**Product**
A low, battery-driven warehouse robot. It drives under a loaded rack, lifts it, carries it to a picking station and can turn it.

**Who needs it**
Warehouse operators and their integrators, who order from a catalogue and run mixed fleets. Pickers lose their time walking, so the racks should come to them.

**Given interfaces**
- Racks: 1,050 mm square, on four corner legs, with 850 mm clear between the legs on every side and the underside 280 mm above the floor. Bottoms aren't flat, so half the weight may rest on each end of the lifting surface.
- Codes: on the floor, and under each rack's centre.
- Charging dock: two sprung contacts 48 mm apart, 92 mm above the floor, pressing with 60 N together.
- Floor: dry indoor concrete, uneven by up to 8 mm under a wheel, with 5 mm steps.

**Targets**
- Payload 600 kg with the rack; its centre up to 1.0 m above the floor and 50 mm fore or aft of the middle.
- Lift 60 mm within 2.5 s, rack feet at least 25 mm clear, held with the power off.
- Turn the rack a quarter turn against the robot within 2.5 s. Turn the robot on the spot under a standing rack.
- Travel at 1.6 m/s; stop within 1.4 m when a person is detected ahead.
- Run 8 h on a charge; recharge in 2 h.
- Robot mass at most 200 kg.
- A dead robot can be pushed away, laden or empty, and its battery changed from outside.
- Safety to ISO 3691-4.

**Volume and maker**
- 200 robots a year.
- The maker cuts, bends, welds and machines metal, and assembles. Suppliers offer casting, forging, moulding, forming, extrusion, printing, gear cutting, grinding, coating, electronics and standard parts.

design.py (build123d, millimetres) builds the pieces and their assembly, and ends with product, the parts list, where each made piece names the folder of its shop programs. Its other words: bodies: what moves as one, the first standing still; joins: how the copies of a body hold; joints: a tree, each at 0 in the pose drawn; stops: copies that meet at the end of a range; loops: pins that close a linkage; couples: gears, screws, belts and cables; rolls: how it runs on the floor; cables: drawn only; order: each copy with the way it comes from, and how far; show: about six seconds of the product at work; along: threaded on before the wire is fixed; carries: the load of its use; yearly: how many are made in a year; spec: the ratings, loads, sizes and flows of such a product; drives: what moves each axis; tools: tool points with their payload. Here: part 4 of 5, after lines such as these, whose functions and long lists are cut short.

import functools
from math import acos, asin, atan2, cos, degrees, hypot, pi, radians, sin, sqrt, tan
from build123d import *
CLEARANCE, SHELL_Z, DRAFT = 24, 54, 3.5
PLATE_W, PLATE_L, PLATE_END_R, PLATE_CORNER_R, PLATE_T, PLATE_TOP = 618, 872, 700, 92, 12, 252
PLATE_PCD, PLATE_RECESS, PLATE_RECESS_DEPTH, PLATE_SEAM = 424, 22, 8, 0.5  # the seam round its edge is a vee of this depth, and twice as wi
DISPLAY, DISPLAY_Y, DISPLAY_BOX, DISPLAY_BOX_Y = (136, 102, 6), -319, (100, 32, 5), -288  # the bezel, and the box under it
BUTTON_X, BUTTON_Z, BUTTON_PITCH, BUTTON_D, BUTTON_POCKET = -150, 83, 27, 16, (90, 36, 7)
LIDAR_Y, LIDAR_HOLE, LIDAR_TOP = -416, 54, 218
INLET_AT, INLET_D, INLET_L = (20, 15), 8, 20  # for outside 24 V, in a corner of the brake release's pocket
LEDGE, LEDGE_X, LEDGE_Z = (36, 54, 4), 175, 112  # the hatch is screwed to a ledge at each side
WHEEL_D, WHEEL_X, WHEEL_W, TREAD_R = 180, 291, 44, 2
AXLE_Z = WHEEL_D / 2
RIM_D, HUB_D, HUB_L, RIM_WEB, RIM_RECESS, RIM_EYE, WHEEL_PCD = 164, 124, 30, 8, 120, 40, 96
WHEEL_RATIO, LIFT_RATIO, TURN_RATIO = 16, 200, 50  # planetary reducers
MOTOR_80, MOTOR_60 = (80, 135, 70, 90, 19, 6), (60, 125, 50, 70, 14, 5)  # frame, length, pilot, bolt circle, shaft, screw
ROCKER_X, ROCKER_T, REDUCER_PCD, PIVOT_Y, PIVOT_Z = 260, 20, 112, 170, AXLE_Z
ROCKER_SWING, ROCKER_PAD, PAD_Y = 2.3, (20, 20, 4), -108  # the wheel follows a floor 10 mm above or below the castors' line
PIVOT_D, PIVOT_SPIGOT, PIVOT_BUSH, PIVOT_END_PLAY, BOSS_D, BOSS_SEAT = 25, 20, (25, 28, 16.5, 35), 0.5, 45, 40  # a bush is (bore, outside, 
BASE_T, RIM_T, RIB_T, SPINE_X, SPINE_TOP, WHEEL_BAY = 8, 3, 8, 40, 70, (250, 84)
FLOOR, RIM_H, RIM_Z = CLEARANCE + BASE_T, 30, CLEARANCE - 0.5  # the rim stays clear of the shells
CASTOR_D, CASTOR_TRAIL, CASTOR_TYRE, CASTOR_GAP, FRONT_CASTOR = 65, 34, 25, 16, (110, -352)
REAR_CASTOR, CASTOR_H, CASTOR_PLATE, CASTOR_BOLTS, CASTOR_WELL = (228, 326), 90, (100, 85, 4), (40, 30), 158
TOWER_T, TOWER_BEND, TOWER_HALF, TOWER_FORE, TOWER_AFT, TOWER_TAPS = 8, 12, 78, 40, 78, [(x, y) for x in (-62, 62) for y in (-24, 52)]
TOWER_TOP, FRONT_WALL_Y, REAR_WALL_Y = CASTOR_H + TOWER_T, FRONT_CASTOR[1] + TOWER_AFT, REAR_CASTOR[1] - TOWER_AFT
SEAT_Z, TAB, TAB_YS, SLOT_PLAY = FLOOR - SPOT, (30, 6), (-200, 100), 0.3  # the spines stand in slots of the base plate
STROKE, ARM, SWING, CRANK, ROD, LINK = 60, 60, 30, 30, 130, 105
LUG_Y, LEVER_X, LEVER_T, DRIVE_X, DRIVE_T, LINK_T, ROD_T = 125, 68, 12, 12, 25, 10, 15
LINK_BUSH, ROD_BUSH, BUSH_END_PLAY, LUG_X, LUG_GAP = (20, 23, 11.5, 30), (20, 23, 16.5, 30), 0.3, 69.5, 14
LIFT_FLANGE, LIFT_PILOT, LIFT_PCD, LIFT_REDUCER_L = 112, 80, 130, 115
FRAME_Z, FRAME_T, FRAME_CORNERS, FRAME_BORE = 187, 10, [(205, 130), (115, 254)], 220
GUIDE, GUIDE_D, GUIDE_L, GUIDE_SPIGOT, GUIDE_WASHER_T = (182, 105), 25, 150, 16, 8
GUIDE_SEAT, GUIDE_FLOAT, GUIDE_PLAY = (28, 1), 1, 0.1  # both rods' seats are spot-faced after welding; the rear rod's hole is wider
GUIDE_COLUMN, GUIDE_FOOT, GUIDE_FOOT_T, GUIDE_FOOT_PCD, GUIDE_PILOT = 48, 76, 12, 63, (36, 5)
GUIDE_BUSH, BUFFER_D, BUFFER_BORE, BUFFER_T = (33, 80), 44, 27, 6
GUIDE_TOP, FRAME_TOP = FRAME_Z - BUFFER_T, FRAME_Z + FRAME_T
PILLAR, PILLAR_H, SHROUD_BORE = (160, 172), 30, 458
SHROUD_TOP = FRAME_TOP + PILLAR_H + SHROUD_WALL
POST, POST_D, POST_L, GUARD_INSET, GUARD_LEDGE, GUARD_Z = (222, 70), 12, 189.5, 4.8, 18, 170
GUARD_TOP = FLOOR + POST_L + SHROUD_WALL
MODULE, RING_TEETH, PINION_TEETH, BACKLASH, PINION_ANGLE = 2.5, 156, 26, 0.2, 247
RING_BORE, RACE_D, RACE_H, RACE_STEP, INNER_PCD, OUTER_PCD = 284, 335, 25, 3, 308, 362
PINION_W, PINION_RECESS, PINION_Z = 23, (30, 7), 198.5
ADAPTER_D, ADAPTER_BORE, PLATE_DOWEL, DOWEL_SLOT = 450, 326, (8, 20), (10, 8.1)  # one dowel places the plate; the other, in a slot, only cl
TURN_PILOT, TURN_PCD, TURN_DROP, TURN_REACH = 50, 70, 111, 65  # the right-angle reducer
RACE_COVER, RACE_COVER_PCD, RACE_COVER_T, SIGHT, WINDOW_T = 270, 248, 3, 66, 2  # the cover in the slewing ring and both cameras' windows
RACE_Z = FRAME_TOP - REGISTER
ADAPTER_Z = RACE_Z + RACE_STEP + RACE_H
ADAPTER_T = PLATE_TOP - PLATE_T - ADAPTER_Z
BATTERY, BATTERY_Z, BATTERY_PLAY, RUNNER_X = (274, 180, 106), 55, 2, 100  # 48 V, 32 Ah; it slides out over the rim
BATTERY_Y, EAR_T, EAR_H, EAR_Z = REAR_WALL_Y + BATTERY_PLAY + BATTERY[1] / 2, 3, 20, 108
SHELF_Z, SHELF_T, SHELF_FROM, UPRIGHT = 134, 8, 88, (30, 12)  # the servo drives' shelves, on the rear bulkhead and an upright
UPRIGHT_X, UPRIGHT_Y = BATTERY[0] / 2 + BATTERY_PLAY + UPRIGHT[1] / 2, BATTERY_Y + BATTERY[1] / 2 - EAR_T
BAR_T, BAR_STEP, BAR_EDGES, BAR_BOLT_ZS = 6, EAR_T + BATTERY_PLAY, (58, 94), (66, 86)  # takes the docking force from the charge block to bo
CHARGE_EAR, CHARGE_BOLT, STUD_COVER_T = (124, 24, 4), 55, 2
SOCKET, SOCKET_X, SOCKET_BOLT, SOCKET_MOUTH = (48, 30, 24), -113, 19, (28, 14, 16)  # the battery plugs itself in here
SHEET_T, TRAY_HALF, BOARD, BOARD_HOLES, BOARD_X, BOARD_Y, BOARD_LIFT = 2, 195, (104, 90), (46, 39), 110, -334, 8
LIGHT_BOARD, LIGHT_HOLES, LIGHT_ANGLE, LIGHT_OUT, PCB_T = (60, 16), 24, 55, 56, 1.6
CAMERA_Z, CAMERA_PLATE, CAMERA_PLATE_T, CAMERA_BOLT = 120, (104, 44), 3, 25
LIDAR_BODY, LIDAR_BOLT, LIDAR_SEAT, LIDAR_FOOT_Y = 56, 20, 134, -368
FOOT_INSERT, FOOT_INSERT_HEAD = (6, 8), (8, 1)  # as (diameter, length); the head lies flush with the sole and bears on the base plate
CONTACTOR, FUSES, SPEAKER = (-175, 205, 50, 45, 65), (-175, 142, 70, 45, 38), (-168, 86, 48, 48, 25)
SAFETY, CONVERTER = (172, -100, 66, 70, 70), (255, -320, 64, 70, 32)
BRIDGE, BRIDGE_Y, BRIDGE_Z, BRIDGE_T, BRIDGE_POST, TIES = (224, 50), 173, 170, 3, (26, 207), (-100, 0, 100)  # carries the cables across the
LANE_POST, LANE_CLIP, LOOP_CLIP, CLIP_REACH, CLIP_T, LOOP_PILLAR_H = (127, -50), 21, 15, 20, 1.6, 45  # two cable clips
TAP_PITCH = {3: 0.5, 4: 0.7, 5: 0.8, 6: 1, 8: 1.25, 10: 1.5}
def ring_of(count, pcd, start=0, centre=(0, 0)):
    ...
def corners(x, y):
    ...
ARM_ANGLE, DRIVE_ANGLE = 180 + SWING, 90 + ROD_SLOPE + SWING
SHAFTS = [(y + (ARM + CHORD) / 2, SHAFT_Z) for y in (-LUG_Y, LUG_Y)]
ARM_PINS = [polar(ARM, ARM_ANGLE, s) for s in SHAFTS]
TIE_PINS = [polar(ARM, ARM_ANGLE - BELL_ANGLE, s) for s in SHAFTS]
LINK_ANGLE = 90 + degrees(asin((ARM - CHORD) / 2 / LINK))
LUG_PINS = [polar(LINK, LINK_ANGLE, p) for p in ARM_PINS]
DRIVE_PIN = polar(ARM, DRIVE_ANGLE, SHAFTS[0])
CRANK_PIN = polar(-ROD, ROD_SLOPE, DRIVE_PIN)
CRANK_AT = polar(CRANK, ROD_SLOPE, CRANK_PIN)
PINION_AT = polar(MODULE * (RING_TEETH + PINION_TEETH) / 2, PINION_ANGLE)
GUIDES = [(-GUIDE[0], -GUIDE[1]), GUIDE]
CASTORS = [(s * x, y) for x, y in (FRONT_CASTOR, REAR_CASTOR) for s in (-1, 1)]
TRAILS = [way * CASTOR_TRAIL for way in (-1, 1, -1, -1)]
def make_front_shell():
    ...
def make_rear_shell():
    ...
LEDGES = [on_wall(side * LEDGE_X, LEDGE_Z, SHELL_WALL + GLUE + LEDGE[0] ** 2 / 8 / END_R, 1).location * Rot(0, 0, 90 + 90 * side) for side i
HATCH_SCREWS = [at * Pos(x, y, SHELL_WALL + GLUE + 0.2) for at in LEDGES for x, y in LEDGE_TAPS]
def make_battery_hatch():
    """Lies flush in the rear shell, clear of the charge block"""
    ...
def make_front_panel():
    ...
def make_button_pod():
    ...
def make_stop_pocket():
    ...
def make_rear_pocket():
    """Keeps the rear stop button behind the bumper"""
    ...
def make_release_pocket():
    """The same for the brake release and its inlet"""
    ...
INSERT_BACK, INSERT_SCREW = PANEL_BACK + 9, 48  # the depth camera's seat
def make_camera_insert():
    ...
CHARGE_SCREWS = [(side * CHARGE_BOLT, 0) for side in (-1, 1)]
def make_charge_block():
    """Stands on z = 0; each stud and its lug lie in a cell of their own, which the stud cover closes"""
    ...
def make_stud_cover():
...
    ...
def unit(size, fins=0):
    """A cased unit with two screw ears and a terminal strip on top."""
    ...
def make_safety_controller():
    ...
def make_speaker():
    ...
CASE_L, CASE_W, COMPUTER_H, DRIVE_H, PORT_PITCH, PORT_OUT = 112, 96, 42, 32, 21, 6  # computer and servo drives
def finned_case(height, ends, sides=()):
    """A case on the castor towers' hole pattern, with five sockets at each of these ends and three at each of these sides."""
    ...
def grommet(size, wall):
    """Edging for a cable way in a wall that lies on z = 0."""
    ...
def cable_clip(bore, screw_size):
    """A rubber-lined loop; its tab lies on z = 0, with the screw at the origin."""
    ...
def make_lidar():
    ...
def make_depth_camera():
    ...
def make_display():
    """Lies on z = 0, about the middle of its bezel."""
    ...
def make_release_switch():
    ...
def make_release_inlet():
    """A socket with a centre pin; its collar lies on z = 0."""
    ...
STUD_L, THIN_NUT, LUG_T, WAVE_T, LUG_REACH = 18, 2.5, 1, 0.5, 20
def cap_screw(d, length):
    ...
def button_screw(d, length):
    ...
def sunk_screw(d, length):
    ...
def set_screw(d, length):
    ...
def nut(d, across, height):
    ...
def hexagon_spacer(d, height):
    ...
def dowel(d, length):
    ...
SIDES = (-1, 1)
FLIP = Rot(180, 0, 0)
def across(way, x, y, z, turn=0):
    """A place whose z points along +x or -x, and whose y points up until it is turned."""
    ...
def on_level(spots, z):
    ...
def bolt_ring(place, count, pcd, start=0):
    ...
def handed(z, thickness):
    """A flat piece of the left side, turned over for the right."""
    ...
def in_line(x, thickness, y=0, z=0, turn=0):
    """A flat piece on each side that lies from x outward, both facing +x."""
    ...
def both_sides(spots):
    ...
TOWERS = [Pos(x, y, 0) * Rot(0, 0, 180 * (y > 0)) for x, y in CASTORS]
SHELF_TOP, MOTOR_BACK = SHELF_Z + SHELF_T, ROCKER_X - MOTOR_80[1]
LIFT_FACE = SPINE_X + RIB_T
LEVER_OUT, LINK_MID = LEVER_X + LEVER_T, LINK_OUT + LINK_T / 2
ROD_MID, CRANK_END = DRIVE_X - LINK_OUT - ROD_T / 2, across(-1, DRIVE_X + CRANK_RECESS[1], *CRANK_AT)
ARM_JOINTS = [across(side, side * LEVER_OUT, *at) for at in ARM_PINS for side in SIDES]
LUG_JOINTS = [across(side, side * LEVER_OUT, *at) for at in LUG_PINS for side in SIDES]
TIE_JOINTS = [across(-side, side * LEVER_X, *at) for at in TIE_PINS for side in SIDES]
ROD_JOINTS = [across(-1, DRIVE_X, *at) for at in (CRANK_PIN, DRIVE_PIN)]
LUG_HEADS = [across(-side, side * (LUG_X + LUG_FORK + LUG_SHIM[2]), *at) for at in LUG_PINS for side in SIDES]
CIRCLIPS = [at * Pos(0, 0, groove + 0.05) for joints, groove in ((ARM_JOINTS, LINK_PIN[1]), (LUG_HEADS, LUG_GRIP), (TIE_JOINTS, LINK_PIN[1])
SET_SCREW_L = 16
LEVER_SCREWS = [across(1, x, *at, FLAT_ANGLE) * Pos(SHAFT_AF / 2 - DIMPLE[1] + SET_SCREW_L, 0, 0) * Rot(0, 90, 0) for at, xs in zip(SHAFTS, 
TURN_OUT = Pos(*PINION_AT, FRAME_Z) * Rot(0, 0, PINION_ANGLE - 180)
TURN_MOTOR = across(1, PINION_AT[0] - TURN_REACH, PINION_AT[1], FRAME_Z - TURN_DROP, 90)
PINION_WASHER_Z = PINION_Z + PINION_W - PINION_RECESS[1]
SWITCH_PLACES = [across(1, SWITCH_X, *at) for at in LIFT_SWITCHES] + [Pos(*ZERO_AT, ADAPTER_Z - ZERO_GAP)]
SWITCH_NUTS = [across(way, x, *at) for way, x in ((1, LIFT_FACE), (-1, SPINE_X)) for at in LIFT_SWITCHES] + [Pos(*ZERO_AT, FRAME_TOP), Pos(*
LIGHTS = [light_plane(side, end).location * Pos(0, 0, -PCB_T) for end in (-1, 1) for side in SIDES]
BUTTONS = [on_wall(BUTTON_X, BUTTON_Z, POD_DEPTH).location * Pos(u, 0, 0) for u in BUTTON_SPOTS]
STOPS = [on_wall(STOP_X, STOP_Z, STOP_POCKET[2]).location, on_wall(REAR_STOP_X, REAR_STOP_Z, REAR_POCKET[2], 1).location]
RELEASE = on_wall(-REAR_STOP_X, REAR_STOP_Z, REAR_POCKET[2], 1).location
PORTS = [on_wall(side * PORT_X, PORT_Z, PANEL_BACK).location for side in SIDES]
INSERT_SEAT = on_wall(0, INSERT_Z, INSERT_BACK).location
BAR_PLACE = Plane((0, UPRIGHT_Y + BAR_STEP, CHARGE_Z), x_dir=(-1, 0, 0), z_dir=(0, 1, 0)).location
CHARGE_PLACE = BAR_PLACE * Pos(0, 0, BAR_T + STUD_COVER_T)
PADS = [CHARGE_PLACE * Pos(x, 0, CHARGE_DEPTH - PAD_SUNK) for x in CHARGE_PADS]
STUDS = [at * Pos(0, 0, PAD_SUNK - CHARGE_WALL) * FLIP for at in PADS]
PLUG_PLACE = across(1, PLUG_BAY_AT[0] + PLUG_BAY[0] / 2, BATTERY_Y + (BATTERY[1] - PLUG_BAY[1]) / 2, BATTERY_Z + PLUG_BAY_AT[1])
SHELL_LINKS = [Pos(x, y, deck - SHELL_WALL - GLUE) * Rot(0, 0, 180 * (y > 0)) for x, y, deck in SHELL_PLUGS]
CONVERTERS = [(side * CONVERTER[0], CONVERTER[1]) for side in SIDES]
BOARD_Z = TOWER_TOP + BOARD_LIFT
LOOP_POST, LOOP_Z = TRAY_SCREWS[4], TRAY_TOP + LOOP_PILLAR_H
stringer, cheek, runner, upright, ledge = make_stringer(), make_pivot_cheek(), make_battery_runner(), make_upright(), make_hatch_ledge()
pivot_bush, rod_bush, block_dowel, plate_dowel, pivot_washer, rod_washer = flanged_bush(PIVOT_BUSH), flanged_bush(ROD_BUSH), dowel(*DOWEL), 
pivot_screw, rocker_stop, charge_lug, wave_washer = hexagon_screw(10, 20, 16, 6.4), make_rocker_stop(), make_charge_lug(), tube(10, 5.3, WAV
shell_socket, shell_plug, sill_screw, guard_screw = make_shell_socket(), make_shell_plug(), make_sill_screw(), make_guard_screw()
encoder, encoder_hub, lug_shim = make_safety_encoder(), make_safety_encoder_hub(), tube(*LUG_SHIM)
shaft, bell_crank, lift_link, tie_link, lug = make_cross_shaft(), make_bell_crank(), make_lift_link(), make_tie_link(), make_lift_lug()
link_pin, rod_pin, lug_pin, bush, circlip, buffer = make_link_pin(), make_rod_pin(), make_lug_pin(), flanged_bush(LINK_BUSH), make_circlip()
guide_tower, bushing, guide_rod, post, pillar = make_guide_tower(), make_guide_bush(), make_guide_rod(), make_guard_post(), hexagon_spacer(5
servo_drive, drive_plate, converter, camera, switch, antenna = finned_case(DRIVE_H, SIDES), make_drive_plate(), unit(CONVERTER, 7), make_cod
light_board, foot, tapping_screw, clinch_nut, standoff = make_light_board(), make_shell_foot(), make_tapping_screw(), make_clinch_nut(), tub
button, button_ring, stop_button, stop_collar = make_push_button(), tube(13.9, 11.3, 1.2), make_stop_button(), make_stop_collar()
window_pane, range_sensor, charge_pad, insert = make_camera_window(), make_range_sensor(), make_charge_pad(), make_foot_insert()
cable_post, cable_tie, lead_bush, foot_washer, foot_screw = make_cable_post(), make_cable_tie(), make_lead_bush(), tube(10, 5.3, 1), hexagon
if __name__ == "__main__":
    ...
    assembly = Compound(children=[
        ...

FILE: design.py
        across(1, DRIVE_X, *SHAFTS[0], DRIVE_ANGLE) * make_drive_lever(),  # Drive lever-1
        *[place * bell_crank for at in SHAFTS for place in in_line(LEVER_X, LEVER_T, *at, ARM_ANGLE)],  # Bell crank
        *[at * set_screw(6, SET_SCREW_L) for at in LEVER_SCREWS],  # Lever screw
        *[across(1, side * (LEVER_OUT + LINK_MID) - LINK_T / 2, *at, LINK_ANGLE) * lift_link for at in ARM_PINS for side in SIDES],  # Lift link
        *[across(1, side * (LEVER_X - LINK_MID) - LINK_T / 2, *TIE_PINS[0]) * tie_link for side in SIDES],  # Tie link
        *[at * Pos(0, 0, BUSH_OUT) * bush for at in ARM_JOINTS + LUG_JOINTS + TIE_JOINTS],  # Link bush
        *[at * Pos(0, 0, BUSH_OUT) * rod_bush for at in ROD_JOINTS],  # Rod bush
        *[at * link_pin for at in ARM_JOINTS + TIE_JOINTS],  # Link pin
        *[at * lug_pin for at in LUG_HEADS],  # Lug pin
        *[at * lug_shim for at in LUG_HEADS],  # Lug shim
        *[at * rod_pin for at in ROD_JOINTS],  # Rod pin
        *[at * circlip for at in CIRCLIPS],  # Circlip
        *[at * guide_tower for at in on_level(GUIDES, SEAT_Z)],  # Guide tower
        *[at * cap_screw(6, 20) for at in on_level(GUIDE_SCREWS, SEAT_Z + GUIDE_FOOT_T)],  # Guide tower screw
        *[at * bushing for at in on_level(GUIDES, GUIDE_TOP - GUIDE_BUSH[1])],  # Guide bush
        Pos(0, 0, FRAME_Z) * make_lift_plate(),  # Lift plate-1
        *[place * lug for x in (LUG_X, LUG_X + LEVER_T + LUG_GAP) for at in LUG_PINS for place in in_line(x, LEVER_T, *at)],  # Lift lug
        *[at * guide_rod for at in on_level(GUIDES, FRAME_Z + GUIDE_SEAT[1])],  # Guide rod
        *[at * rod_washer for at in on_level(GUIDES, FRAME_TOP)],  # Guide rod washer
        *[at * cap_screw(10, 30) for at in on_level(GUIDES, FRAME_TOP + GUIDE_WASHER_T)],  # Guide rod screw
        Pos(*PINION_AT, FRAME_Z) * make_turn_reducer(),  # Turn reducer-1
        TURN_OUT * make_turn_reducer_shaft(),  # Turn reducer shaft-1
        TURN_MOTOR * reducer_input(MOTOR_60, TURN_REACH - 12.8),  # Turn reducer sun-1
        TURN_MOTOR * motor_case(MOTOR_60),  # Turn motor-1
        TURN_MOTOR * motor_rotor(MOTOR_60),  # Turn rotor-1
        *[at * cap_screw(5, 16) for at in bolt_ring(TURN_MOTOR * Pos(0, 0, -8) * FLIP, 4, MOTOR_60[3], 45)],  # Turn motor screw
        *[at * sunk_screw(6, 20) for at in on_level(TURN_SCREWS, FRAME_TOP)],  # Turn reducer screw
        TURN_OUT * Pos(0, 0, PINION_Z - FRAME_Z) * make_pinion(),  # Pinion-1
        Pos(*PINION_AT, PINION_WASHER_Z) * tube(24, 8.4, 2),  # Pinion washer-1
        Pos(*PINION_AT, PINION_WASHER_Z + 2) * button_screw(8, 16),  # Pinion screw-1
        Pos(0, 0, RACE_Z) * make_slewing_inner_ring(),  # Slewing inner ring-1
        Pos(0, 0, RACE_Z + RACE_STEP) * make_slewing_outer_ring(),  # Slewing outer ring-1
        *[at * cap_screw(8, 35) for at in on_level(FRAME_TAPS[8], RACE_Z + RACE_H)],  # Race screw
        Pos(0, 0, RACE_Z) * make_race_cover(),  # Race cover-1
        *[Pos(0, 0, z) * window_pane for z in (RACE_Z + RACE_COVER_T, FLOOR)],  # Camera window
        *[at * button_screw(4, 10) for at in on_level(FRAME_TAPS[4], RACE_Z + RACE_COVER_T)],  # Race cover screw
        Pos(0, 0, ADAPTER_Z) * make_adapter_ring(),  # Adapter ring-1
        *[at * sunk_screw(8, 30) for at in on_level(ring_of(12, OUTER_PCD, 15), ADAPTER_Z + ADAPTER_T)],  # Adapter screw
        Pos(*ZERO_AT, ADAPTER_Z) * dowel(TARGET_D, 12),  # Zero target-1
        *[at * plate_dowel for at in on_level(PLATE_DOWELS, PLATE_TOP - PLATE_T + PLATE_DOWEL_DEPTH - 1.5 - PLATE_DOWEL[1])],  # Plate dowel
        Pos(0, 0, PLATE_TOP - PLATE_T) * make_top_plate(),  # Top plate-1
        *[at * button_screw(10, 16) for at in on_level(ring_of(6, PLATE_PCD, 30), PLATE_TOP - PLATE_RECESS_DEPTH)],  # Plate screw
        *[at * switch for at in SWITCH_PLACES],  # Proximity switch
        *[at * nut(8, 13, 4) for at in SWITCH_NUTS],  # Switch nut
        *[at * pillar for at in on_level(corners(*PILLAR), FRAME_TOP)],  # Pillar
        Pos(0, 0, 0) * make_lift_shroud(),  # Lift shroud-1
        *[at * button_screw(5, 12) for at in on_level(corners(*PILLAR), SHROUD_TOP)],  # Shroud screw
        Pos(0, 0, 0) * make_display_shelf(),  # Display shelf-1
        Pos(0, DISPLAY_Y, SHROUD_TOP) * make_display(),  # Display-1
        *[at * post for at in on_level(corners(*POST), FLOOR)],  # Guard post
        *[at * cable_post for at in on_level(CABLE_POSTS, FLOOR)],  # Cable post
        *[at * FLIP * button_screw(5, 20) for at in on_level(corners(*POST) + CABLE_POSTS, CLEARANCE)],  # Post screw
        Pos(0, 0, BRIDGE_Z) * make_cable_bridge(),  # Cable bridge-1
        *[Pos(x, BRIDGE_Y, BRIDGE_Z) * cable_tie for x in TIES],  # Cable tie
        Pos(*LANE_POST, BRIDGE_Z) * cable_clip(LANE_CLIP, 5),  # Lane clip-1
        *[at * button_screw(5, 12) for at in on_level(CABLE_POSTS[:2], BRIDGE_Z + BRIDGE_T) + on_level([LANE_POST], BRIDGE_Z + CLIP_T)],  # Bridge screw
        Pos(0, 0, 0) * make_inner_guard(),  # Inner guard-1
        *[at * guard_screw for at in on_level(corners(*POST), GUARD_TOP)],  # Guard screw
        Pos(0, 0, CAMERA_Z) * make_camera_plate(),  # Camera plate-1
        *[at * camera for at in (Pos(0, 0, CAMERA_Z) * FLIP, Pos(0, 0, CAMERA_Z + CAMERA_PLATE_T))],  # Code camera
        *[at * cap_screw(4, 16) for at in on_level(CAMERA_BOLTS, CAMERA_Z + CAMERA_PLATE_T + 3)],  # Camera bolt
        *[at * FLIP * nut(4, 7, 3.2) for at in on_level(CAMERA_BOLTS, CAMERA_Z - 3)],  # Camera nut
        *[at * button_screw(4, 12) for at in on_level(CAMERA_SCREWS, CAMERA_Z + CAMERA_PLATE_T)],  # Camera plate screw
        Pos(0, BATTERY_Y, BATTERY_Z) * make_battery(),  # Battery-1
        Pos(SOCKET_X, REAR_WALL_Y, SHELF_Z) * make_battery_socket(),  # Battery socket-1
        *[Pos(x, REAR_WALL_Y - RIB_T / 2, SHELF_Z + SOCKET[2]) * cap_screw(4, 35) for x in SOCKET_BOLTS],  # Socket screw
        PLUG_PLACE * make_charge_plug(),  # Charge plug-1
        *[Pos(side * UPRIGHT_X, UPRIGHT_Y + EAR_T, EAR_Z) * Rot(-90, 0, 0) * cap_screw(6, 12) for side in SIDES],  # Battery screw
        Pos(*CONTACTOR[:2], FLOOR) * unit(CONTACTOR),  # Contactor-1
        Pos(*FUSES[:2], FLOOR) * unit(FUSES),  # Fuse block-1
        Pos(*SPEAKER[:2], FLOOR) * make_speaker(),  # Speaker-1
        Pos(*SAFETY[:2], FLOOR) * make_safety_controller(),  # Safety controller-1
        Pos(*CONVERTERS[0], FLOOR) * converter,  # Converter 12 V-1
        Pos(*CONVERTERS[1], FLOOR) * converter,  # Converter 24 V-1
        *[at * cap_screw(4, 10) for at in on_level(UNIT_SCREWS, FLOOR + 3)],  # Unit screw
        *[at * drive_plate for at in handed(SHELF_Z, SHELF_T)],  # Drive plate
        *[at * button_screw(4, 20) for at in on_level(both_sides(SHELF_SCREWS[4]), SHELF_TOP)],  # Shelf screw
        *[at * cap_screw(6, 20) for at in on_level(both_sides(SHELF_SCREWS[6]), SHELF_TOP)],  # Upright screw
        *[at * Pos(0, 0, SHELF_TOP) * servo_drive for at in TOWERS[2:]],  # Servo drive
        *[at * Pos(x, y, SHELF_TOP + 3) * button_screw(4, 10) for at in TOWERS[2:] for x, y in TOWER_TAPS],  # Drive screw
        Pos(0, 0, TOWER_TOP) * make_front_tray(),  # Front tray-1
        *[at * standoff for at in on_level(BOARD_POSTS, TOWER_TOP)],  # Standoff
        *[at * FLIP * clinch_nut for at in on_level(LIDAR_NUTS, TOWER_TOP)],  # Clinch nut
        TOWERS[0] * Pos(0, 0, TRAY_TOP) * finned_case(COMPUTER_H, [-1], SIDES),  # Computer-1
        *[at * button_screw(4, 12) for at in on_level(TRAY_SCREWS[:4], TRAY_TOP + 3)],  # Computer screw
        *[at * button_screw(4, 10) for at in on_level(TRAY_SCREWS[5:], TRAY_TOP)],  # Tray screw
        Pos(0, TRAY_WAY_Y, TOWER_TOP) * grommet(TRAY_WAY, SHEET_T),  # Tray grommet-1
        Pos(*LOOP_POST, TRAY_TOP) * hexagon_spacer(4, LOOP_PILLAR_H),  # Loop pillar-1
        Pos(*LOOP_POST, LOOP_Z + CLIP_T) * Rot(0, 0, 90) * FLIP * cable_clip(LOOP_CLIP, 4),  # Loop clip-1
        Pos(*LOOP_POST, LOOP_Z + CLIP_T) * button_screw(4, 10),  # Loop clip screw-1
        Pos(BOARD_X, BOARD_Y, BOARD_Z) * make_control_board(),  # Control board-1
        *[at * button_screw(3, 8) for at in on_level(BOARD_POSTS, BOARD_Z + PCB_T)],  # Board screw
        *[at * antenna for at in on_level(ANTENNAS, TRAY_TOP)],  # Antenna
        *[at * FLIP * nut(6, 10, 3.2) for at in on_level(ANTENNAS, TOWER_TOP)],  # Antenna nut
        Pos(0, LIDAR_Y, 0) * Rot(0, 0, 90) * make_lidar_bracket(),  # Lidar bracket-1
        Pos(0, LIDAR_Y, LIDAR_SEAT) * make_lidar(),  # Lidar-1
        *[Pos(x, LIDAR_Y + y, LIDAR_SEAT - SHEET_T) * FLIP * button_screw(3, 8) for x, y in corners(LIDAR_BOLT, LIDAR_BOLT)],  # Lidar screw
        *[at * button_screw(4, 8) for at in on_level(LIDAR_NUTS, TRAY_TOP + SHEET_T)],  # Lidar bracket screw
        Pos(0, 0, 0) * make_front_shell(),  # Front shell-1
        Pos(0, 0, 0) * make_rear_shell(),  # Rear shell-1
        Pos(0, 0, 0) * make_battery_hatch(),  # Battery hatch-1
        *[at * Pos(0, 0, -LEDGE[2]) * ledge for at in LEDGES],  # Hatch ledge
        *[at * button_screw(4, 8) for at in HATCH_SCREWS],  # Hatch screw
        *[at * shell_socket for at in SHELL_LINKS],  # Shell socket
        *[at * shell_plug for at in SHELL_LINKS],  # Shell plug
        Pos(0, 0, 0) * make_front_panel(),  # Front panel-1
        Pos(0, 0, 0) * make_button_pod(),  # Button pod-1
        Pos(0, 0, 0) * make_stop_pocket(),  # Stop pocket-1
        Rot(0, 0, 180) * make_rear_pocket(),  # Rear pocket-1
        Rot(0, 0, 180) * make_release_pocket(),  # Release pocket-1
        Pos(0, 0, 0) * make_camera_insert(),  # Camera insert-1
        INSERT_SEAT * make_depth_camera(),  # Depth camera-1
        *[at * range_sensor for at in PORTS],  # Range sensor
        *[at * button for at in BUTTONS],  # Push button
        BUTTONS[0] * Pos(0, 0, 1) * button_ring,  # Blue ring-1
        *[at * Pos(0, 0, 1) * button_ring for at in BUTTONS[1:]],  # White ring
        *[at * Pos(0, 0, -3) * FLIP * nut(BUTTON_D, 19, 3) for at in BUTTONS],  # Button nut
        *[at * stop_button for at in STOPS],  # Stop button
        *[at * stop_collar for at in STOPS],  # Stop collar
        *[at * Pos(0, 0, -3) * FLIP * nut(22, 26, 4) for at in STOPS],  # Stop nut
        RELEASE * make_release_switch(),  # Brake release switch-1
        RELEASE * Pos(0, 0, -3) * FLIP * nut(22, 26, 4),  # Release nut-1
        RELEASE * Pos(*INLET_AT, 0) * make_release_inlet(),  # Release inlet-1
        RELEASE * Pos(*INLET_AT, -3) * FLIP * nut(INLET_D, 11, 2),  # Inlet nut-1
        BAR_PLACE * make_charge_bar(),  # Charge bar-1
        *[BAR_PLACE * Pos(x, y, BAR_T) * button_screw(6, 16) for x, y in BAR_SCREWS],  # Charge bar screw
        BAR_PLACE * Pos(0, 0, BAR_T) * make_stud_cover(),  # Stud cover-1
        CHARGE_PLACE * make_charge_block(),  # Charge block-1
        *[CHARGE_PLACE * Pos(x, y, CHARGE_EAR[2]) * button_screw(4, 12) for x, y in CHARGE_SCREWS],  # Charge block screw
        *[at * charge_pad for at in PADS],  # Charge pad
        *[at * nut(5, 8, THIN_NUT) for at in STUDS],  # Pad back nut
        *[at * Pos(0, 0, THIN_NUT) * charge_lug for at in STUDS],  # Charge lug
        *[at * Pos(0, 0, THIN_NUT + LUG_T) * wave_washer for at in STUDS],  # Pad washer
        *[at * Pos(0, 0, THIN_NUT + LUG_T + WAVE_T) * nut(5, 8, 4.7) for at in STUDS],  # Pad nut
        Pos(0, 0, 0) * make_front_right_lens(),  # Front right lens-1
        Pos(0, 0, 0) * make_front_left_lens(),  # Front left lens-1
        Pos(0, 0, 0) * make_rear_right_lens(),  # Rear right lens-1
        Pos(0, 0, 0) * make_rear_left_lens(),  # Rear left lens-1
        *[at * light_board for at in LIGHTS],  # Light board
        *[at * Pos(s * LIGHT_HOLES, 0, 0) * FLIP * tapping_screw for at in LIGHTS for s in SIDES],  # Light screw
        *[INSERT_SEAT * Pos(s * INSERT_SCREW, 0, -2) * FLIP * tapping_screw for s in SIDES],  # Depth camera screw
        *[at * foot for at in FOOT_PLACES],  # Shell foot
        *[at * FLIP * insert for at in on_level(FOOT_SCREWS, FLOOR)],  # Foot insert
        *[at * FLIP * foot_washer for at in on_level(FOOT_SCREWS, CLEARANCE)],  # Foot washer
        *[at * FLIP * foot_screw for at in on_level(FOOT_SCREWS, CLEARANCE - 1)],  # Foot screw
    ])


def one(name, *numbers):
    return [f"{name}-{n}" for n in numbers or (1,)]


def run(name, last, first=1):
    return one(name, *range(first, last + 1))


def singles(*names):
    return [f"{name}-1" for name in names]


def made(name, material, finish, **more):
    return {name: {"folder": name.lower().replace(" ", "_"), "material": material, "finish": finish, **more}}


def bought(what, finish, material, grams, *threads, **more):
    return {"bought": what, "finish": finish, "material": material, "grams": grams, **({"threads": list(threads)} if threads else {}), **more}


def thread(male, d, start, end, pitch=None):
    return {"male": male, "d": d, "pitch": pitch or TAP_PITCH[d], "from": list(start), "to": list(end)}


def taps(d, spots, z0, z1):
    return [thread(False, d, (x, y, z0), (x, y, z1)) for x, y in spots]


def axial(male, d, z0, z1, pitch=None):
    return thread(male, d, (0, 0, z0), (0, 0, z1), pitch)


S235, S355, ALU, SHEET_ALU = "mild steel S235", "structural steel S355", "aluminium 6061-T6", "aluminium 5052-H32"
BLACK, FRAME_GREY, LENS_GREEN = "#1d1d1f plastic", "#2b2c2e paint", "#44c40c plastic"
WHEEL_MOTOR = "servo motor 48 V 750 W 20 A, 2.39 Nm at 3000 rpm, 80 mm frame, with 24 V power-off brake, encoder and second shaft end"
LIFT_SERVO = "servo motor 48 V 600 W 16 A, 1.91 Nm at 3000 rpm, 80 mm frame, with 24 V power-off brake and encoder"
TURN_SERVO = "servo motor 48 V 400 W 11 A, 1.27 Nm at 3000 rpm, 60 mm frame, with 24 V power-off brake and encoder"
WHEEL_GEAR, LIFT_GEAR = "in-wheel planetary reducer 16:1, 120 Nm, 8 kN radial, IP65", "planetary reducer 200:1, 300 Nm, 112 mm flange, taper roller bearings for 9 kN radial, spline DIN 5480 W28 with an M10 end thread"
TURN_GEAR, SLEWING = "right-angle planetary reducer 50:1, 60 Nm, spline DIN 5480 W20", "crossed-roller slewing ring bearing 284 x 395 x 28, sealed, 156 teeth of module 2.5"
CASTOR, PUSH_BUTTON = "twin-wheel swivel castor 65 mm, 250 kg, plate 100 x 85, holes 80 x 60", "push button 16 mm, two contacts, ring-lit, 24 V 2 A"

SHELL_CONNECTOR, PTFE_BUSH = "keyed in-line connector with latch, 20 poles, 24 V 3 A", "flanged steel-backed PTFE plain bush ISO 3547, {} x {} x {}, self-lubricating"
STOP_BUTTON = "emergency stop button 22 mm, two break contacts, 24 V 3 A"
SAFETY_ENCODER = "incremental safety encoder, PL d, sine and cosine, 24 V 1 W, 8 mm blind hollow shaft with a flat"
# Machine screws come with a polyamide locking patch to DIN 267-28, and plain nuts are set with locking compound
SCREWS = {
    "ISO4762 M4x10": ["Unit screw"], "ISO4762 M4x16": ["Camera bolt"], "ISO4762 M4x35": ["Socket screw"], "ISO4762 M5x16": ["Turn motor screw"],
    "ISO4762 M6x12": ["Battery screw"], "ISO4762 M6x20": ["Motor screw", "Guide tower screw", "Upright screw", "Rocker stop screw"],
    "ISO4762 M8x12": ["Castor screw"], "ISO4762 M8x20": ["Lift reducer screw"], "ISO4762 M8x30": ["Carrier screw"], "ISO4762 M8x35": ["Race screw"], "ISO4762 M10x30": ["Guide rod screw"],
    "ISO7380 M3x8": ["Board screw", "Cover screw", "Lidar screw", "Encoder screw"], "ISO7380 M4x8": ["Lidar bracket screw", "Hatch screw"], "ISO7380 M4x10": ["Race cover screw", "Tray screw", "Loop clip screw", "Drive screw"],
    "ISO7380 M4x12": ["Camera plate screw", "Computer screw", "Charge block screw"], "ISO7380 M4x20": ["Shelf screw"], "ISO7380 M5x12": ["Shroud screw", "Bridge screw"], "ISO7380 M5x20": ["Post screw"],
    "ISO7380 M6x16": ["Charge bar screw"], "ISO7380 M8x16": ["Wheel screw", "Pinion screw"], "ISO7380 M8x25": ["Block screw"], "ISO7380 M10x16": ["Plate screw"], "ISO4017 M10x20": ["Pivot screw"],
    "ISO4017 M5x16": ["Foot screw"], "ISO7089 M5": ["Foot washer"],  # a spanner frees the shells while the robot stands on the floor
    "ISO10642 M6x20": ["Turn reducer screw"], "ISO10642 M8x30": ["Adapter screw"], "ISO10642 M10x30": ["Crank screw"], "ISO4026 M6x16": ["Lever screw"],
    "ISO2338 6x16": ["Block dowel"], "ISO2338 8x12": ["Zero target"], "ISO2338 8x20": ["Plate dowel"], "DIN137 M5": ["Pad washer"],
    "TAPPING 2.9x9.5": ["Light screw", "Depth camera screw"], "ISO4032 M4": ["Camera nut"], "ISO4032 M5": ["Pad nut"], "ISO4035 M5": ["Pad back nut"], "ISO4035 M6": ["Antenna nut"], "ISO4035 M8x1": ["Switch nut"]}

PIECES = {
    **made("Base plate", S355, FRAME_GREY, threads=[t for d, spots in BASE_TAPS.items() for t in taps(d, spots, BASE_T, 0)]),
    **made("Drive spine", S355, FRAME_GREY), **made("Plain spine", S355, FRAME_GREY),
    **made("Front bulkhead", S355, FRAME_GREY), **made("Rear bulkhead", S355, FRAME_GREY), **made("Cross rib", S355, FRAME_GREY),
    **made("Stringer", S355, FRAME_GREY), **made("Pivot cheek", S355, FRAME_GREY), **made("Battery runner", S355, FRAME_GREY), **made("Upright", S355, FRAME_GREY),
    **made("Castor tower", S235, FRAME_GREY), **made("Chassis rim", S235, FRAME_GREY),
    **made("Bearing block", ALU, "aluminium"), **made("Rocker", S355, FRAME_GREY), **made("Pivot boss", S355, FRAME_GREY), **made("Castor seat", S355, FRAME_GREY),
    **made("Pivot pin", "case-hardening steel 16MnCr5", "steel"), **made("Rocker stop", ALU, "aluminium"), **made("Rocker pad", "rubber NBR", "black rubber"), **made("Buffer", "rubber NBR", "black rubber"),
    **made("Wheel rim", ALU, "aluminium"), **made("Tread", "TPU", "black rubber"),  # polyurethane of 95 Shore A
    **made("Wheel cover", "ABS", BLACK),
    **made("Crank", S355, "zinc steel"), **made("Rod", S355, "zinc steel"),
    **made("Crank washer", "steel C45", "zinc steel"), **made("Cross shaft", "steel C45", "zinc steel"), **made("Drive lever", S355, "zinc steel"), **made("Bell crank", S355, "zinc steel"),
    **made("Lift link", S355, "zinc steel"), **made("Tie link", S355, "zinc steel"),
    **made("Link pin", "case-hardening steel 16MnCr5", "steel"), **made("Rod pin", "case-hardening steel 16MnCr5", "steel"), **made("Lug pin", "case-hardening steel 16MnCr5", "steel"),
    **made("Guide tower", ALU, "aluminium"), **made("Guide rod", "hardened shaft steel", "steel"),
    **made("Lift plate", S355, FRAME_GREY), **made("Lift lug", S355, FRAME_GREY),
    **made("Pinion", "alloy steel 42CrMo4", "blackened steel"), **made("Adapter ring", ALU, "#1d1d1f paint"), **made("Top plate", ALU, "#58595c paint"),
    **made("Race cover", "ABS", BLACK), **made("Camera window", "PC", "clear"),
    **made("Drive plate", ALU, "aluminium"), **made("Cable post", ALU, "aluminium"), **made("Cable bridge", SHEET_ALU, "aluminium"),
    **made("Guard post", ALU, "aluminium"), **made("Inner guard", "ABS", BLACK), **made("Lift shroud", "ABS", BLACK),
    **made("Camera plate", SHEET_ALU, "aluminium"), **made("Front tray", SHEET_ALU, "aluminium"), **made("Lidar bracket", S355, "zinc steel"),
    **made("Battery hatch", "ABS", "#1d1d1f paint"), **made("Hatch ledge", ALU, "aluminium"), **made("Control board", "FR4", "green plastic"), **made("Light board", "FR4", "green plastic"),
    **made("Front shell", "ABS", "#1d1d1f paint"), **made("Rear shell", "ABS", "#1d1d1f paint"), **made("Front panel", "ABS", "#161617 plastic"),
    **made("Button pod", "PA12", BLACK), **made("Stop pocket", "PA12", BLACK), **made("Rear pocket", "PA12", BLACK), **made("Camera insert", "PA12", BLACK), **made("Charge block", "PA12", BLACK),
    **made("Release pocket", "PA12", BLACK), **made("Display shelf", "PA12", BLACK), **made("Charge bar", S355, "zinc steel"), **made("Stud cover", "PC", "clear"),
    **made("Shell foot", "ABS", BLACK), **made("Sill A", "ABS", BLACK), **made("Sill B", "ABS", BLACK),
    **made("Front right lens", "resin", LENS_GREEN), **made("Front left lens", "resin", LENS_GREEN),
    **made("Rear right lens", "resin", LENS_GREEN), **made("Rear left lens", "resin", LENS_GREEN),
    "Castor plate": bought(CASTOR, "zinc steel", "steel", 450),
    "Castor fork": bought(CASTOR, "zinc steel", "steel", 500), "Castor wheels": bought(CASTOR, "#a81c16 plastic", "polyurethane on steel", 450),
    "Bearing outer ring": {"bought": "BEARING 6205"}, "Bearing inner ring": {"bought": "BEARING 6205"},
    "Wheel motor": bought(WHEEL_MOTOR, "black paint", "aluminium", 2400, *taps(3, ENCODER_SCREWS, -MOTOR_80[1], ENCODER_TAP - MOTOR_80[1])), "Wheel rotor": bought(WHEEL_MOTOR, "steel", "steel", 800),
    "Safety encoder": bought(SAFETY_ENCODER, "yellow paint", "aluminium", 70), "Safety encoder hub": bought(SAFETY_ENCODER, "steel", "stainless steel", 30),
    "Wheel reducer sun": bought(WHEEL_GEAR, "steel", "steel", 200),
    "Wheel reducer carrier": bought(WHEEL_GEAR, "steel", "steel", 1700, *taps(8, ring_of(6, REDUCER_PCD), 0, 10)),
    "Wheel reducer hub": bought(WHEEL_GEAR, "steel", "steel", 1900, *taps(8, ring_of(6, WHEEL_PCD), HUB_L, HUB_L - 10)),
    "Lift motor": bought(LIFT_SERVO, "black paint", "aluminium", 2200), "Lift rotor": bought(LIFT_SERVO, "steel", "steel", 700),
    "Lift reducer": bought(LIFT_GEAR, "aluminium", "steel", 4800, *taps(8, ring_of(4, LIFT_PCD, 45), 0, 14), *taps(6, ring_of(4, MOTOR_80[3], 45), LIFT_REDUCER_L, LIFT_REDUCER_L - 14)),
    "Lift reducer shaft": bought(LIFT_GEAR, "steel", "steel", 1150, axial(False, 10, -LIFT_TIP, LIFT_TAP - LIFT_TIP)), "Lift reducer sun": bought(LIFT_GEAR, "steel", "steel", 350),
    "Turn motor": bought(TURN_SERVO, "black paint", "aluminium", 1300), "Turn rotor": bought(TURN_SERVO, "steel", "steel", 400),
    "Turn reducer": bought(TURN_GEAR, "aluminium", "aluminium", 2900, *taps(6, ring_of(4, TURN_PCD, 45), 0, -14),
                           *[thread(False, 5, (-TURN_REACH, y, z), (12 - TURN_REACH, y, z)) for y, z in ring_of(4, MOTOR_60[3], 45, (0, -TURN_DROP))]),
    "Turn reducer shaft": bought(TURN_GEAR, "steel", "steel", 750, axial(False, 8, PINION_WASHER_Z - FRAME_Z - 0.5, PINION_WASHER_Z - FRAME_Z - 19.5)),
    "Turn reducer sun": bought(TURN_GEAR, "steel", "steel", 170),
    "Slewing inner ring": bought(SLEWING, "blackened steel", "steel", 4700),
    "Slewing outer ring": bought(SLEWING, "blackened steel", "steel", 5500, *taps(8, ring_of(12, OUTER_PCD, 15), RACE_H, RACE_H - 18)),
    "Guide bush": bought("self-lubricating bronze plain bush with graphite plugs, 25 D9 x 33 x 80", "bronze", "phosphor bronze", 240),
    **{name: bought(PTFE_BUSH.format(*size), "steel", "steel", grams) for name, size, grams in (("Link bush", LINK_BUSH, 12), ("Rod bush", ROD_BUSH, 16), ("Pivot bush", PIVOT_BUSH, 20))},
    "Pivot washer": bought("washer DIN 9021 10.5", "zinc steel", "steel", 12), "Guide rod washer": bought("thick washer DIN 7989 11 x 20 x 8", "zinc steel", "steel", 14),
    "Sill screw": bought("hexagon head tapping screw ISO 1479 ST2.9 x 9.5", "blackened steel", "steel", 0.8, axial(True, 2.9, 0, -9.5, -1.1)),
    "Guard screw": bought("ultra-low head socket screw M5 x 12, head 9 x 1.5, with locking patch", "blackened steel", "steel", 2.3, axial(True, 5, 0, -12)),
    "Circlip": bought("circlip DIN 471 20 x 1.2", "blackened steel", "spring steel", 2), "Lug shim": bought("shim rings DIN 988 20 x 28, a pack of 2 mm", "steel", "steel", 5),
    "Pinion washer": bought("washer DIN 9021 8.4", "zinc steel", "steel", 6),
    "Pillar": bought("hexagon spacer M5 x 30, male and female", "zinc steel", "steel", 12, axial(True, 5, 0, -8), axial(False, 5, PILLAR_H, PILLAR_H - 12)),
    "Loop pillar": bought("hexagon spacer M4 x 45, male and female", "zinc steel", "steel", 13, axial(True, 4, 0, -8), axial(False, 4, LOOP_PILLAR_H, LOOP_PILLAR_H - 12)),
    "Lane clip": bought(f"rubber-lined P-clip {LANE_CLIP}", "black rubber", "steel", 11), "Loop clip": bought(f"rubber-lined P-clip {LOOP_CLIP}", "black rubber", "steel", 8),
    "Cable tie": bought("cable tie 4.8 x 200", "black plastic", "PA6", 1, flexible=True), "Lead bush": bought("rubber cable bush for an 8 mm hole", "black rubber", "rubber EPDM", 0.4),
    **{f"{wall} grommet": bought(f"grommet edging for a {t} mm wall, cut to length", "black rubber", "rubber EPDM", 4) for wall, t in (("Bulkhead", RIB_T), ("Spine", RIB_T), ("Rib", RIB_T), ("Tray", SHEET_T))},
    "Standoff": {"bought": "STANDOFF M3x8"}, "Clinch nut": {"bought": "CLINCH M4"},
    "Foot insert": bought("headed knurled brass heat-set insert M5 x 8, head 8 x 1", "brass", "brass", 0.8, axial(False, 5, 0, -FOOT_INSERT[1])),
    "Proximity switch": bought("inductive proximity switch M8, 24 V, range 3 mm", "chrome", "stainless steel", 20, axial(True, 8, 0, -42, 1)),
    "Ribbon switch": bought("ribbon switch 10 x 2 for safety edges, 24 V", "yellow plastic", "PVC", 40, flexible=True),
    "Bumper": bought("hollow extruded three-rib profile 30 x 8 for safety edges, cut to length", "black rubber", "rubber EPDM", 150, flexible=True),
    "Battery": bought("slide-in lithium battery pack 48 V 32 Ah 80 A, with handle, management board, on-off input, fused 24 V 2 A auxiliary output, protection, fuse and thermistor", "#26282c paint", "steel", 11500),
    "Battery socket": bought("floating drawer connector, 2 x 80 A and 6 signal poles", "black plastic", "PA6", 60), "Charge plug": bought("keyed two-pole plug 58 V 30 A", "black plastic", "PA6", 25),
    "Shell socket": bought(SHELL_CONNECTOR, "white plastic", "PA6", 10), "Shell plug": bought(SHELL_CONNECTOR, "white plastic", "PA6", 14),
    "Cable duct": bought("self-adhesive cable duct 26 x 8 with lid, cut to length", "grey plastic", "PVC", 18), "Charge lug": bought("crimped ring terminal M5 for 6 mm2", "zinc steel", "copper", 3),
    "Contactor": bought("DC contactor 48 V 100 A with precharge, coil 24 V 4 W", "black plastic", "PA6", 400),
    "Fuse block": bought("fuse block 58 V with busbars: 60 A, 2 x 10 A", "#b03028 plastic", "PA6", 200),
    "Speaker": bought("voice speaker 24 V 3 W", "black plastic", "ABS", 80),
    "Safety controller": bought("safety controller 24 V 3 W, dual channel, with OSSD inputs, speed monitor for two sine and cosine encoders, and instant and delayed outputs", "yellow plastic", "PC", 300),
    "Converter 12 V": bought("DC converter 48 V to 12 V 60 W", "aluminium", "aluminium", 280), "Converter 24 V": bought("DC converter 48 V to 24 V 120 W", "aluminium", "aluminium", 280),
    "Servo drive": bought("dual servo drive 48 V, 2 x 20 A, 60 A peak, with CAN, brake outputs, brake release input, brake chopper and resistor, safe stop 1 and safe torque off", "#30343a paint", "aluminium", 650),
    "Computer": bought("fanless navigation computer 12 V 20 W with inertial unit, Wi-Fi, Ethernet, USB and CAN", "aluminium", "aluminium", 700),
    "Antenna": bought("Wi-Fi stud antenna", "black plastic", "ABS", 15, axial(True, 6, 0, -8)),
    "Code camera": bought("code-reading camera with polarised ring light, 12 V 3 W", "black paint", "aluminium", 110),
    "Lidar": bought("safety laser scanner 24 V 4 W, 270 degrees, with two OSSD outputs, switched protective fields and Ethernet", "#101012 plastic", "PC", 250, *taps(3, corners(LIDAR_BOLT, LIDAR_BOLT), 0, 8)),
    "Depth camera": bought("depth camera, USB 5 V 2 W", "black paint", "aluminium", 70),
    "Range sensor": bought("ultrasonic range sensor 18 mm, 24 V", "#101012 plastic", "ABS", 10),
    "Display": bought("status display 12 V 2 W, self-adhesive bezel", "#e8e8e8 plastic", "PC", 90),
    "Push button": bought(PUSH_BUTTON, "black paint", "aluminium", 14, axial(True, BUTTON_D, 0, -20, 1)),
    "Blue ring": bought(PUSH_BUTTON, "#2a62d8 plastic", "PC", 0.1), "White ring": bought(PUSH_BUTTON, "white plastic", "PC", 0.1),
    "Button nut": bought("panel nut M16 x 1", "chrome", "brass", 3, axial(False, BUTTON_D, 0, 3, 1)),
    "Stop button": bought(STOP_BUTTON, "#d8281e plastic", "PA6", 35, axial(True, 22, 0, -20, 1)),
    "Stop collar": bought("yellow collar for 22 mm stop buttons", "#d89a12 plastic", "PA6", 2),
    **{name: bought("panel nut M22 x 1", "black plastic", "PA6", 2, axial(False, 22, 0, 4, 1)) for name in ("Stop nut", "Release nut")},
    "Brake release switch": bought("selector switch 22 mm, two positions, two make and two break contacts, 24 V 3 A", "black plastic", "PA6", 35, axial(True, 22, 0, -20, 1)),
    "Release inlet": bought("panel power socket M8 x 0.75 for 5.5 x 2.1 mm plugs, with break contact, 24 V 2 A", "black plastic", "PA6", 4, axial(True, INLET_D, 0, -12, 0.75)),
    "Inlet nut": bought("panel nut M8 x 0.75", "chrome", "brass", 1, axial(False, INLET_D, 0, 2, 0.75)),
    "Charge pad": bought("charging contact pad 30 A with M5 stud", "brass", "copper", 20, axial(True, 5, -2, -STUD_L)),
    **{name: {"bought": size, "finish": "blackened steel"} for size, names in SCREWS.items() for name in names}}

X, Y, Z = (1, 0, 0), (0, 1, 0), (0, 0, 1)
HANDS, ENDS = ("right", "left"), ("front", "rear")
CORNER_NAMES = [f"{end} {hand}" for end in ENDS for hand in HANDS]
LENSES = [f"{corner.capitalize()} lens-1" for corner in CORNER_NAMES]


def hinge(name, on, moves, at, axis=X, **more):
    return {"name": name, "type": "hinge", "on": on, "moves": moves, "at": list(at), "axis": axis, **more}


BODIES, JOINTS, JOINS, COUPLES, LOOPS = {"chassis": singles("Base plate")}, [], [], [], []

for n, (corner, (x, y)) in enumerate(zip(CORNER_NAMES, CASTORS), 1):
    BODIES |= {f"{corner} castor fork": one("Castor fork", n), f"{corner} castor wheels": one("Castor wheels", n)}
    JOINTS += [hinge(f"{corner} swivel", "chassis" if y < 0 else f"{HANDS[x > 0]} rocker", f"{corner} castor fork", (x, y, CASTOR_H - 15), Z),
               hinge(f"{corner} castor", f"{corner} castor fork", f"{corner} castor wheels", (x, y + TRAILS[n - 1], CASTOR_D / 2))]

for n, (hand, side) in enumerate(zip(HANDS, SIDES), 1):
    BODIES |= {f"{hand} rocker": [f"{name}-{n}" for name in ("Rocker", "Pivot boss", "Castor seat", "Wheel motor", "Safety encoder", "Wheel reducer carrier")] + one("Pivot bush", n, n + 2) + one("Castor plate", n + 2)
               + run("Castor screw", 4 * n + 8, 4 * n + 5) + run("Carrier screw", 6 * n, 6 * n - 5) + run("Motor screw", 4 * n, 4 * n - 3) + run("Encoder screw", 2 * n, 2 * n - 1),
               f"{hand} wheel": [f"{name}-{n}" for name in ("Wheel reducer hub", "Wheel rim", "Tread", "Wheel cover")] + run("Wheel screw", 6 * n, 6 * n - 5) + run("Cover screw", 12 * n, 12 * n - 11),
               f"{hand} wheel rotor": one("Wheel rotor", n) + one("Wheel reducer sun", n) + one("Safety encoder hub", n),
               f"{hand} tie": one("Tie link", n) + one("Link bush", 8 + n, 10 + n)}
    JOINTS += [hinge(f"{hand} rocker", "chassis", f"{hand} rocker", (side * (BOSS_X + BOSS_L / 2), *PIVOT_AT), range=[-ROCKER_SWING, ROCKER_SWING]),
               hinge(f"{hand} wheel", f"{hand} rocker", f"{hand} wheel", (side * (WHEEL_X + WHEEL_W / 2), 0, AXLE_Z)),
               hinge(f"{hand} wheel rotor", f"{hand} rocker", f"{hand} wheel rotor", (side * (ROCKER_X - 40), 0, AXLE_Z))]
    COUPLES += [{"follows": f"{hand} wheel rotor", "drive": f"{hand} wheel", "ratio": -WHEEL_RATIO, "between": [f"Wheel reducer sun-{n}", f"Wheel reducer hub-{n}"], "unit": True}]
    JOINS += [[f"{name}-{n}", other, "weld"] for name, others in (
        ("Castor tower", ("Base plate", "Front bulkhead")), ("Stringer", ("Base plate", "Rear bulkhead", "Cross rib")), ("Pivot cheek", ("Base plate", "Rear bulkhead")),
        ("Battery runner", ("Base plate", "Rear bulkhead")), ("Upright", ("Base plate",)), ("Chassis rim", ("Base plate",))) for other in singles(*others)]
    JOINS += [[f"{name}-{n}", f"Rocker-{n}", "weld"] for name in ("Pivot boss", "Castor seat")] + [[bush, f"Pivot boss-{n}", "press"] for bush in one("Pivot bush", n, n + 2)]
    JOINS += [[f"Tread-{n}", f"Wheel rim-{n}", "overmould"], [f"Guide bush-{n}", f"Guide tower-{n}", "press"], [f"Buffer-{n}", f"Guide tower-{n}", "glue"],
              [f"Rod bush-{n}", "Rod-1", "press"], [f"Plate dowel-{n}", "Adapter ring-1", "press"], [f"Hatch ledge-{n}", "Rear shell-1", "glue"], [f"Shell socket-{n}", f"{ENDS[n - 1].capitalize()} shell-1", "glue"],
              [f"Bumper-{n}", f"Chassis rim-{n}", "glue"], [f"Ribbon switch-{n}", f"Chassis rim-{n}", "glue"], [f"Range sensor-{n}", "Front panel-1", "glue"], [f"Clinch nut-{n}", "Front tray-1", "press"],
              [f"Lead bush-{n}", f"Chassis rim-{n}", "press"], [f"Rocker pad-{2 * n - 1}", "Base plate-1", "glue"], [f"Rocker pad-{2 * n}", f"Rocker stop-{n}", "glue"]]
    JOINS += [[f"Link bush-{k + n}", f"Tie link-{n}", "press"] for k in (8, 10)]

BODIES |= {
    "crank": singles("Crank", "Crank washer", "Crank screw", "Lift reducer shaft", "Rod pin") + one("Circlip", 13),
    "lift rotor": singles("Lift rotor", "Lift reducer sun"),
    "rod": singles("Rod") + run("Rod bush", 2),
    "front shaft": singles("Cross shaft", "Drive lever") + one("Rod pin", 2) + run("Bell crank", 2) + run("Bearing inner ring", 2) + run("Lever screw", 3) + one("Link pin", 1, 2, 5, 6) + one("Circlip", 1, 2, 9, 10, 14),
    "rear shaft": one("Cross shaft", 2) + one("Bell crank", 3, 4) + one("Bearing inner ring", 3, 4) + one("Lever screw", 4, 5) + one("Link pin", 3, 4, 7, 8) + one("Circlip", 3, 4, 11, 12),
    **{f"{corner} link": one("Lift link", n) + one("Link bush", n, n + 4) for n, corner in enumerate(CORNER_NAMES, 1)},
    "lift frame": singles("Lift plate", "Turn reducer", "Turn motor", "Slewing inner ring", "Lift shroud", "Display shelf", "Display", "Race cover", "Camera window") + run("Race cover screw", 4) + run("Lift lug", 8) + run("Lug pin", 4) + run("Lug shim", 4) + run("Circlip", 8, 5)
    + run("Guide rod", 2) + run("Guide rod washer", 2) + run("Guide rod screw", 2) + run("Turn motor screw", 4) + run("Turn reducer screw", 4) + run("Race screw", 8) + run("Pillar", 4) + run("Shroud screw", 4)
    + one("Proximity switch", 3) + one("Switch nut", 5, 6),
    "turntable": singles("Top plate", "Adapter ring", "Slewing outer ring", "Zero target") + run("Adapter screw", 12) + run("Plate screw", 6) + run("Plate dowel", 2),
    "pinion": singles("Pinion", "Pinion washer", "Pinion screw", "Turn reducer shaft"),
    "turn rotor": singles("Turn rotor", "Turn reducer sun")}
JOINTS += [
    hinge("lift crank", "chassis", "crank", (DRIVE_X + DRIVE_T / 2, *CRANK_AT), range=[0, 180]),
    hinge("lift rotor", "chassis", "lift rotor", (LIFT_FACE + LIFT_REDUCER_L + 40, *CRANK_AT)),
    hinge("crank pin", "crank", "rod", (ROD_MID, *CRANK_PIN)),
    *[hinge(f"{end} shaft", "chassis", f"{end} shaft", (0, *at)) for end, at in zip(ENDS, SHAFTS)],
    *[hinge(f"{hand} tie", "front shaft", f"{hand} tie", (side * (LEVER_X - LINK_MID), *TIE_PINS[0])) for hand, side in zip(HANDS, SIDES)],
    *[hinge(f"{end} {hand} link", f"{end} shaft", f"{end} {hand} link", (side * (LEVER_OUT + LINK_MID), *at)) for end, at in zip(ENDS, ARM_PINS) for hand, side in zip(HANDS, SIDES)],
    {"name": "lift", "type": "slide", "on": "chassis", "moves": "lift frame", "at": [*GUIDE, GUIDE_TOP - 30], "axis": Z, "range": [0, STROKE]},
    hinge("turntable", "lift frame", "turntable", (0, 0, FRAME_TOP + 14), Z),
    hinge("pinion", "lift frame", "pinion", (*PINION_AT, FRAME_Z - 20), Z),
    hinge("turn rotor", "lift frame", "turn rotor", (PINION_AT[0] - TURN_REACH - 40, PINION_AT[1], FRAME_Z - TURN_DROP))]
LOOPS += [{"between": ["rod", "front shaft"], "at": [ROD_MID, *DRIVE_PIN], "axis": X},
          *[{"between": [f"{hand} tie", "rear shaft"], "at": [side * (LEVER_X - LINK_MID), *TIE_PINS[1]], "axis": X} for hand, side in zip(HANDS, SIDES)],
          *[{"between": [f"{end} {hand} link", "lift frame"], "at": [side * (LEVER_OUT + LINK_MID), *at], "axis": X} for end, at in zip(ENDS, LUG_PINS) for hand, side in zip(HANDS, SIDES)]]
COUPLES += [{"follows": "lift rotor", "drive": "lift crank", "ratio": LIFT_RATIO, "between": singles("Lift reducer sun", "Lift reducer shaft"), "unit": True},
            {"follows": "pinion", "drive": "turntable", "ratio": -RING_TEETH / PINION_TEETH, "between": singles("Pinion", "Slewing outer ring")},
            {"follows": "turn rotor", "drive": "pinion", "ratio": TURN_RATIO, "between": singles("Turn reducer sun", "Turn reducer shaft"), "unit": True}]

# All welds are MIG fillets; plastics are bonded with methacrylate, rubber with primer and cyanoacrylate, windows and display with acrylic tape
JOINS += [[rib, "Base plate-1", "weld"] for rib in singles("Drive spine", "Plain spine", "Front bulkhead", "Rear bulkhead", "Cross rib")]
JOINS += [[rib, wall, "weld"] for rib in singles("Drive spine", "Plain spine") for wall in singles("Front bulkhead", "Rear bulkhead", "Cross rib")]
JOINS += [[dowel_name, "Base plate-1", "press"] for dowel_name in run("Block dowel", 8)]
for n in range(1, 5):
    JOINS += [[f"Bearing inner ring-{n}", f"Cross shaft-{(n + 1) // 2}", "press"], [f"Standoff-{n}", "Front tray-1", "press"],
              [LENSES[n - 1], "Front shell-1" if n < 3 else "Rear shell-1", "glue"]]
    for k in (n, n + 4):
        JOINS += [[f"Link bush-{k}", f"Lift link-{n}", "press"], [f"Link pin-{k}", f"Bell crank-{n}", "press"], [f"Lift lug-{k}", "Lift plate-1", "weld"]]
JOINS += [[f"Circlip-{n}", pin_name, "snap"] for n, pin_name in enumerate(run("Link pin", 4) + run("Lug pin", 4) + run("Link pin", 8, 5) + run("Rod pin", 2), 1)]
JOINS += [["Rod pin-1", "Crank-1", "press"], ["Rod pin-2", "Drive lever-1", "press"], ["Cable duct-1", "Plain spine-1", "glue"], ["Charge plug-1", "Battery-1", "press"],
          ["Display shelf-1", "Lift shroud-1", "glue"], ["Display-1", "Lift shroud-1", "glue"], ["Display-1", "Display shelf-1", "glue"], ["Camera window-1", "Race cover-1", "glue"], ["Camera window-2", "Base plate-1", "glue"],
          ["Zero target-1", "Adapter ring-1", "press"],
          ["Front panel-1", "Front shell-1", "glue"], ["Rear pocket-1", "Rear shell-1", "glue"], ["Release pocket-1", "Rear shell-1", "glue"],
          ["Bulkhead grommet-1", "Front bulkhead-1", "snap"], ["Spine grommet-1", "Plain spine-1", "snap"], ["Rib grommet-1", "Cross rib-1", "snap"], ["Tray grommet-1", "Front tray-1", "snap"]]
JOINS += [[tie, "Cable bridge-1", "tie"] for tie in run("Cable tie", len(TIES))]
JOINS += [[piece, "Front panel-1", "glue"] for piece in singles("Button pod", "Stop pocket", "Camera insert")]
JOINS += [[f"Shell foot-{n}", wall, "glue"] for n, wall in enumerate(2 * ["Front shell-1"] + 2 * ["Front panel-1"] + 4 * ["Rear shell-1"], 1)]
JOINS += [[f"Foot insert-{n}", f"Shell foot-{n}", "press"] for n in range(1, 9)]  # the knurled inserts are melted in


def put(copies, way=None, travel=40):
    return {"put": copies, **({"from": [round(c, 4) for c in way], "travel": travel} if way else {})}


def lower(copies, travel=200):
    return put(copies, Z, travel)


def raise_up(copies, travel=40):
    return put(copies, (0, 0, -1), travel)


def sideways(copies, way, travel=40):
    return put(copies, (way, 0, 0), travel)


def along(copies, place, way=1, travel=40):
    return put(copies, tuple(Plane(place).z_dir * way), travel)


def group(name, *steps):
    return {"group": name, "steps": list(steps)}


def on_journal(n):
    """The bearing is pressed on the shaft by its inner ring, and the block slides over the outer one."""
    way = BLOCKS[n - 1][2]
    return [sideways(one("Bearing inner ring", n) + one("Bearing outer ring", n), way), sideways(one("Bearing block", n), way)]


def castor(n):
    return [raise_up([f"Castor {part}-{n}" for part in ("plate", "fork", "wheels")], 100), raise_up(run("Castor screw", 4 * n, 4 * n - 3), 100)]
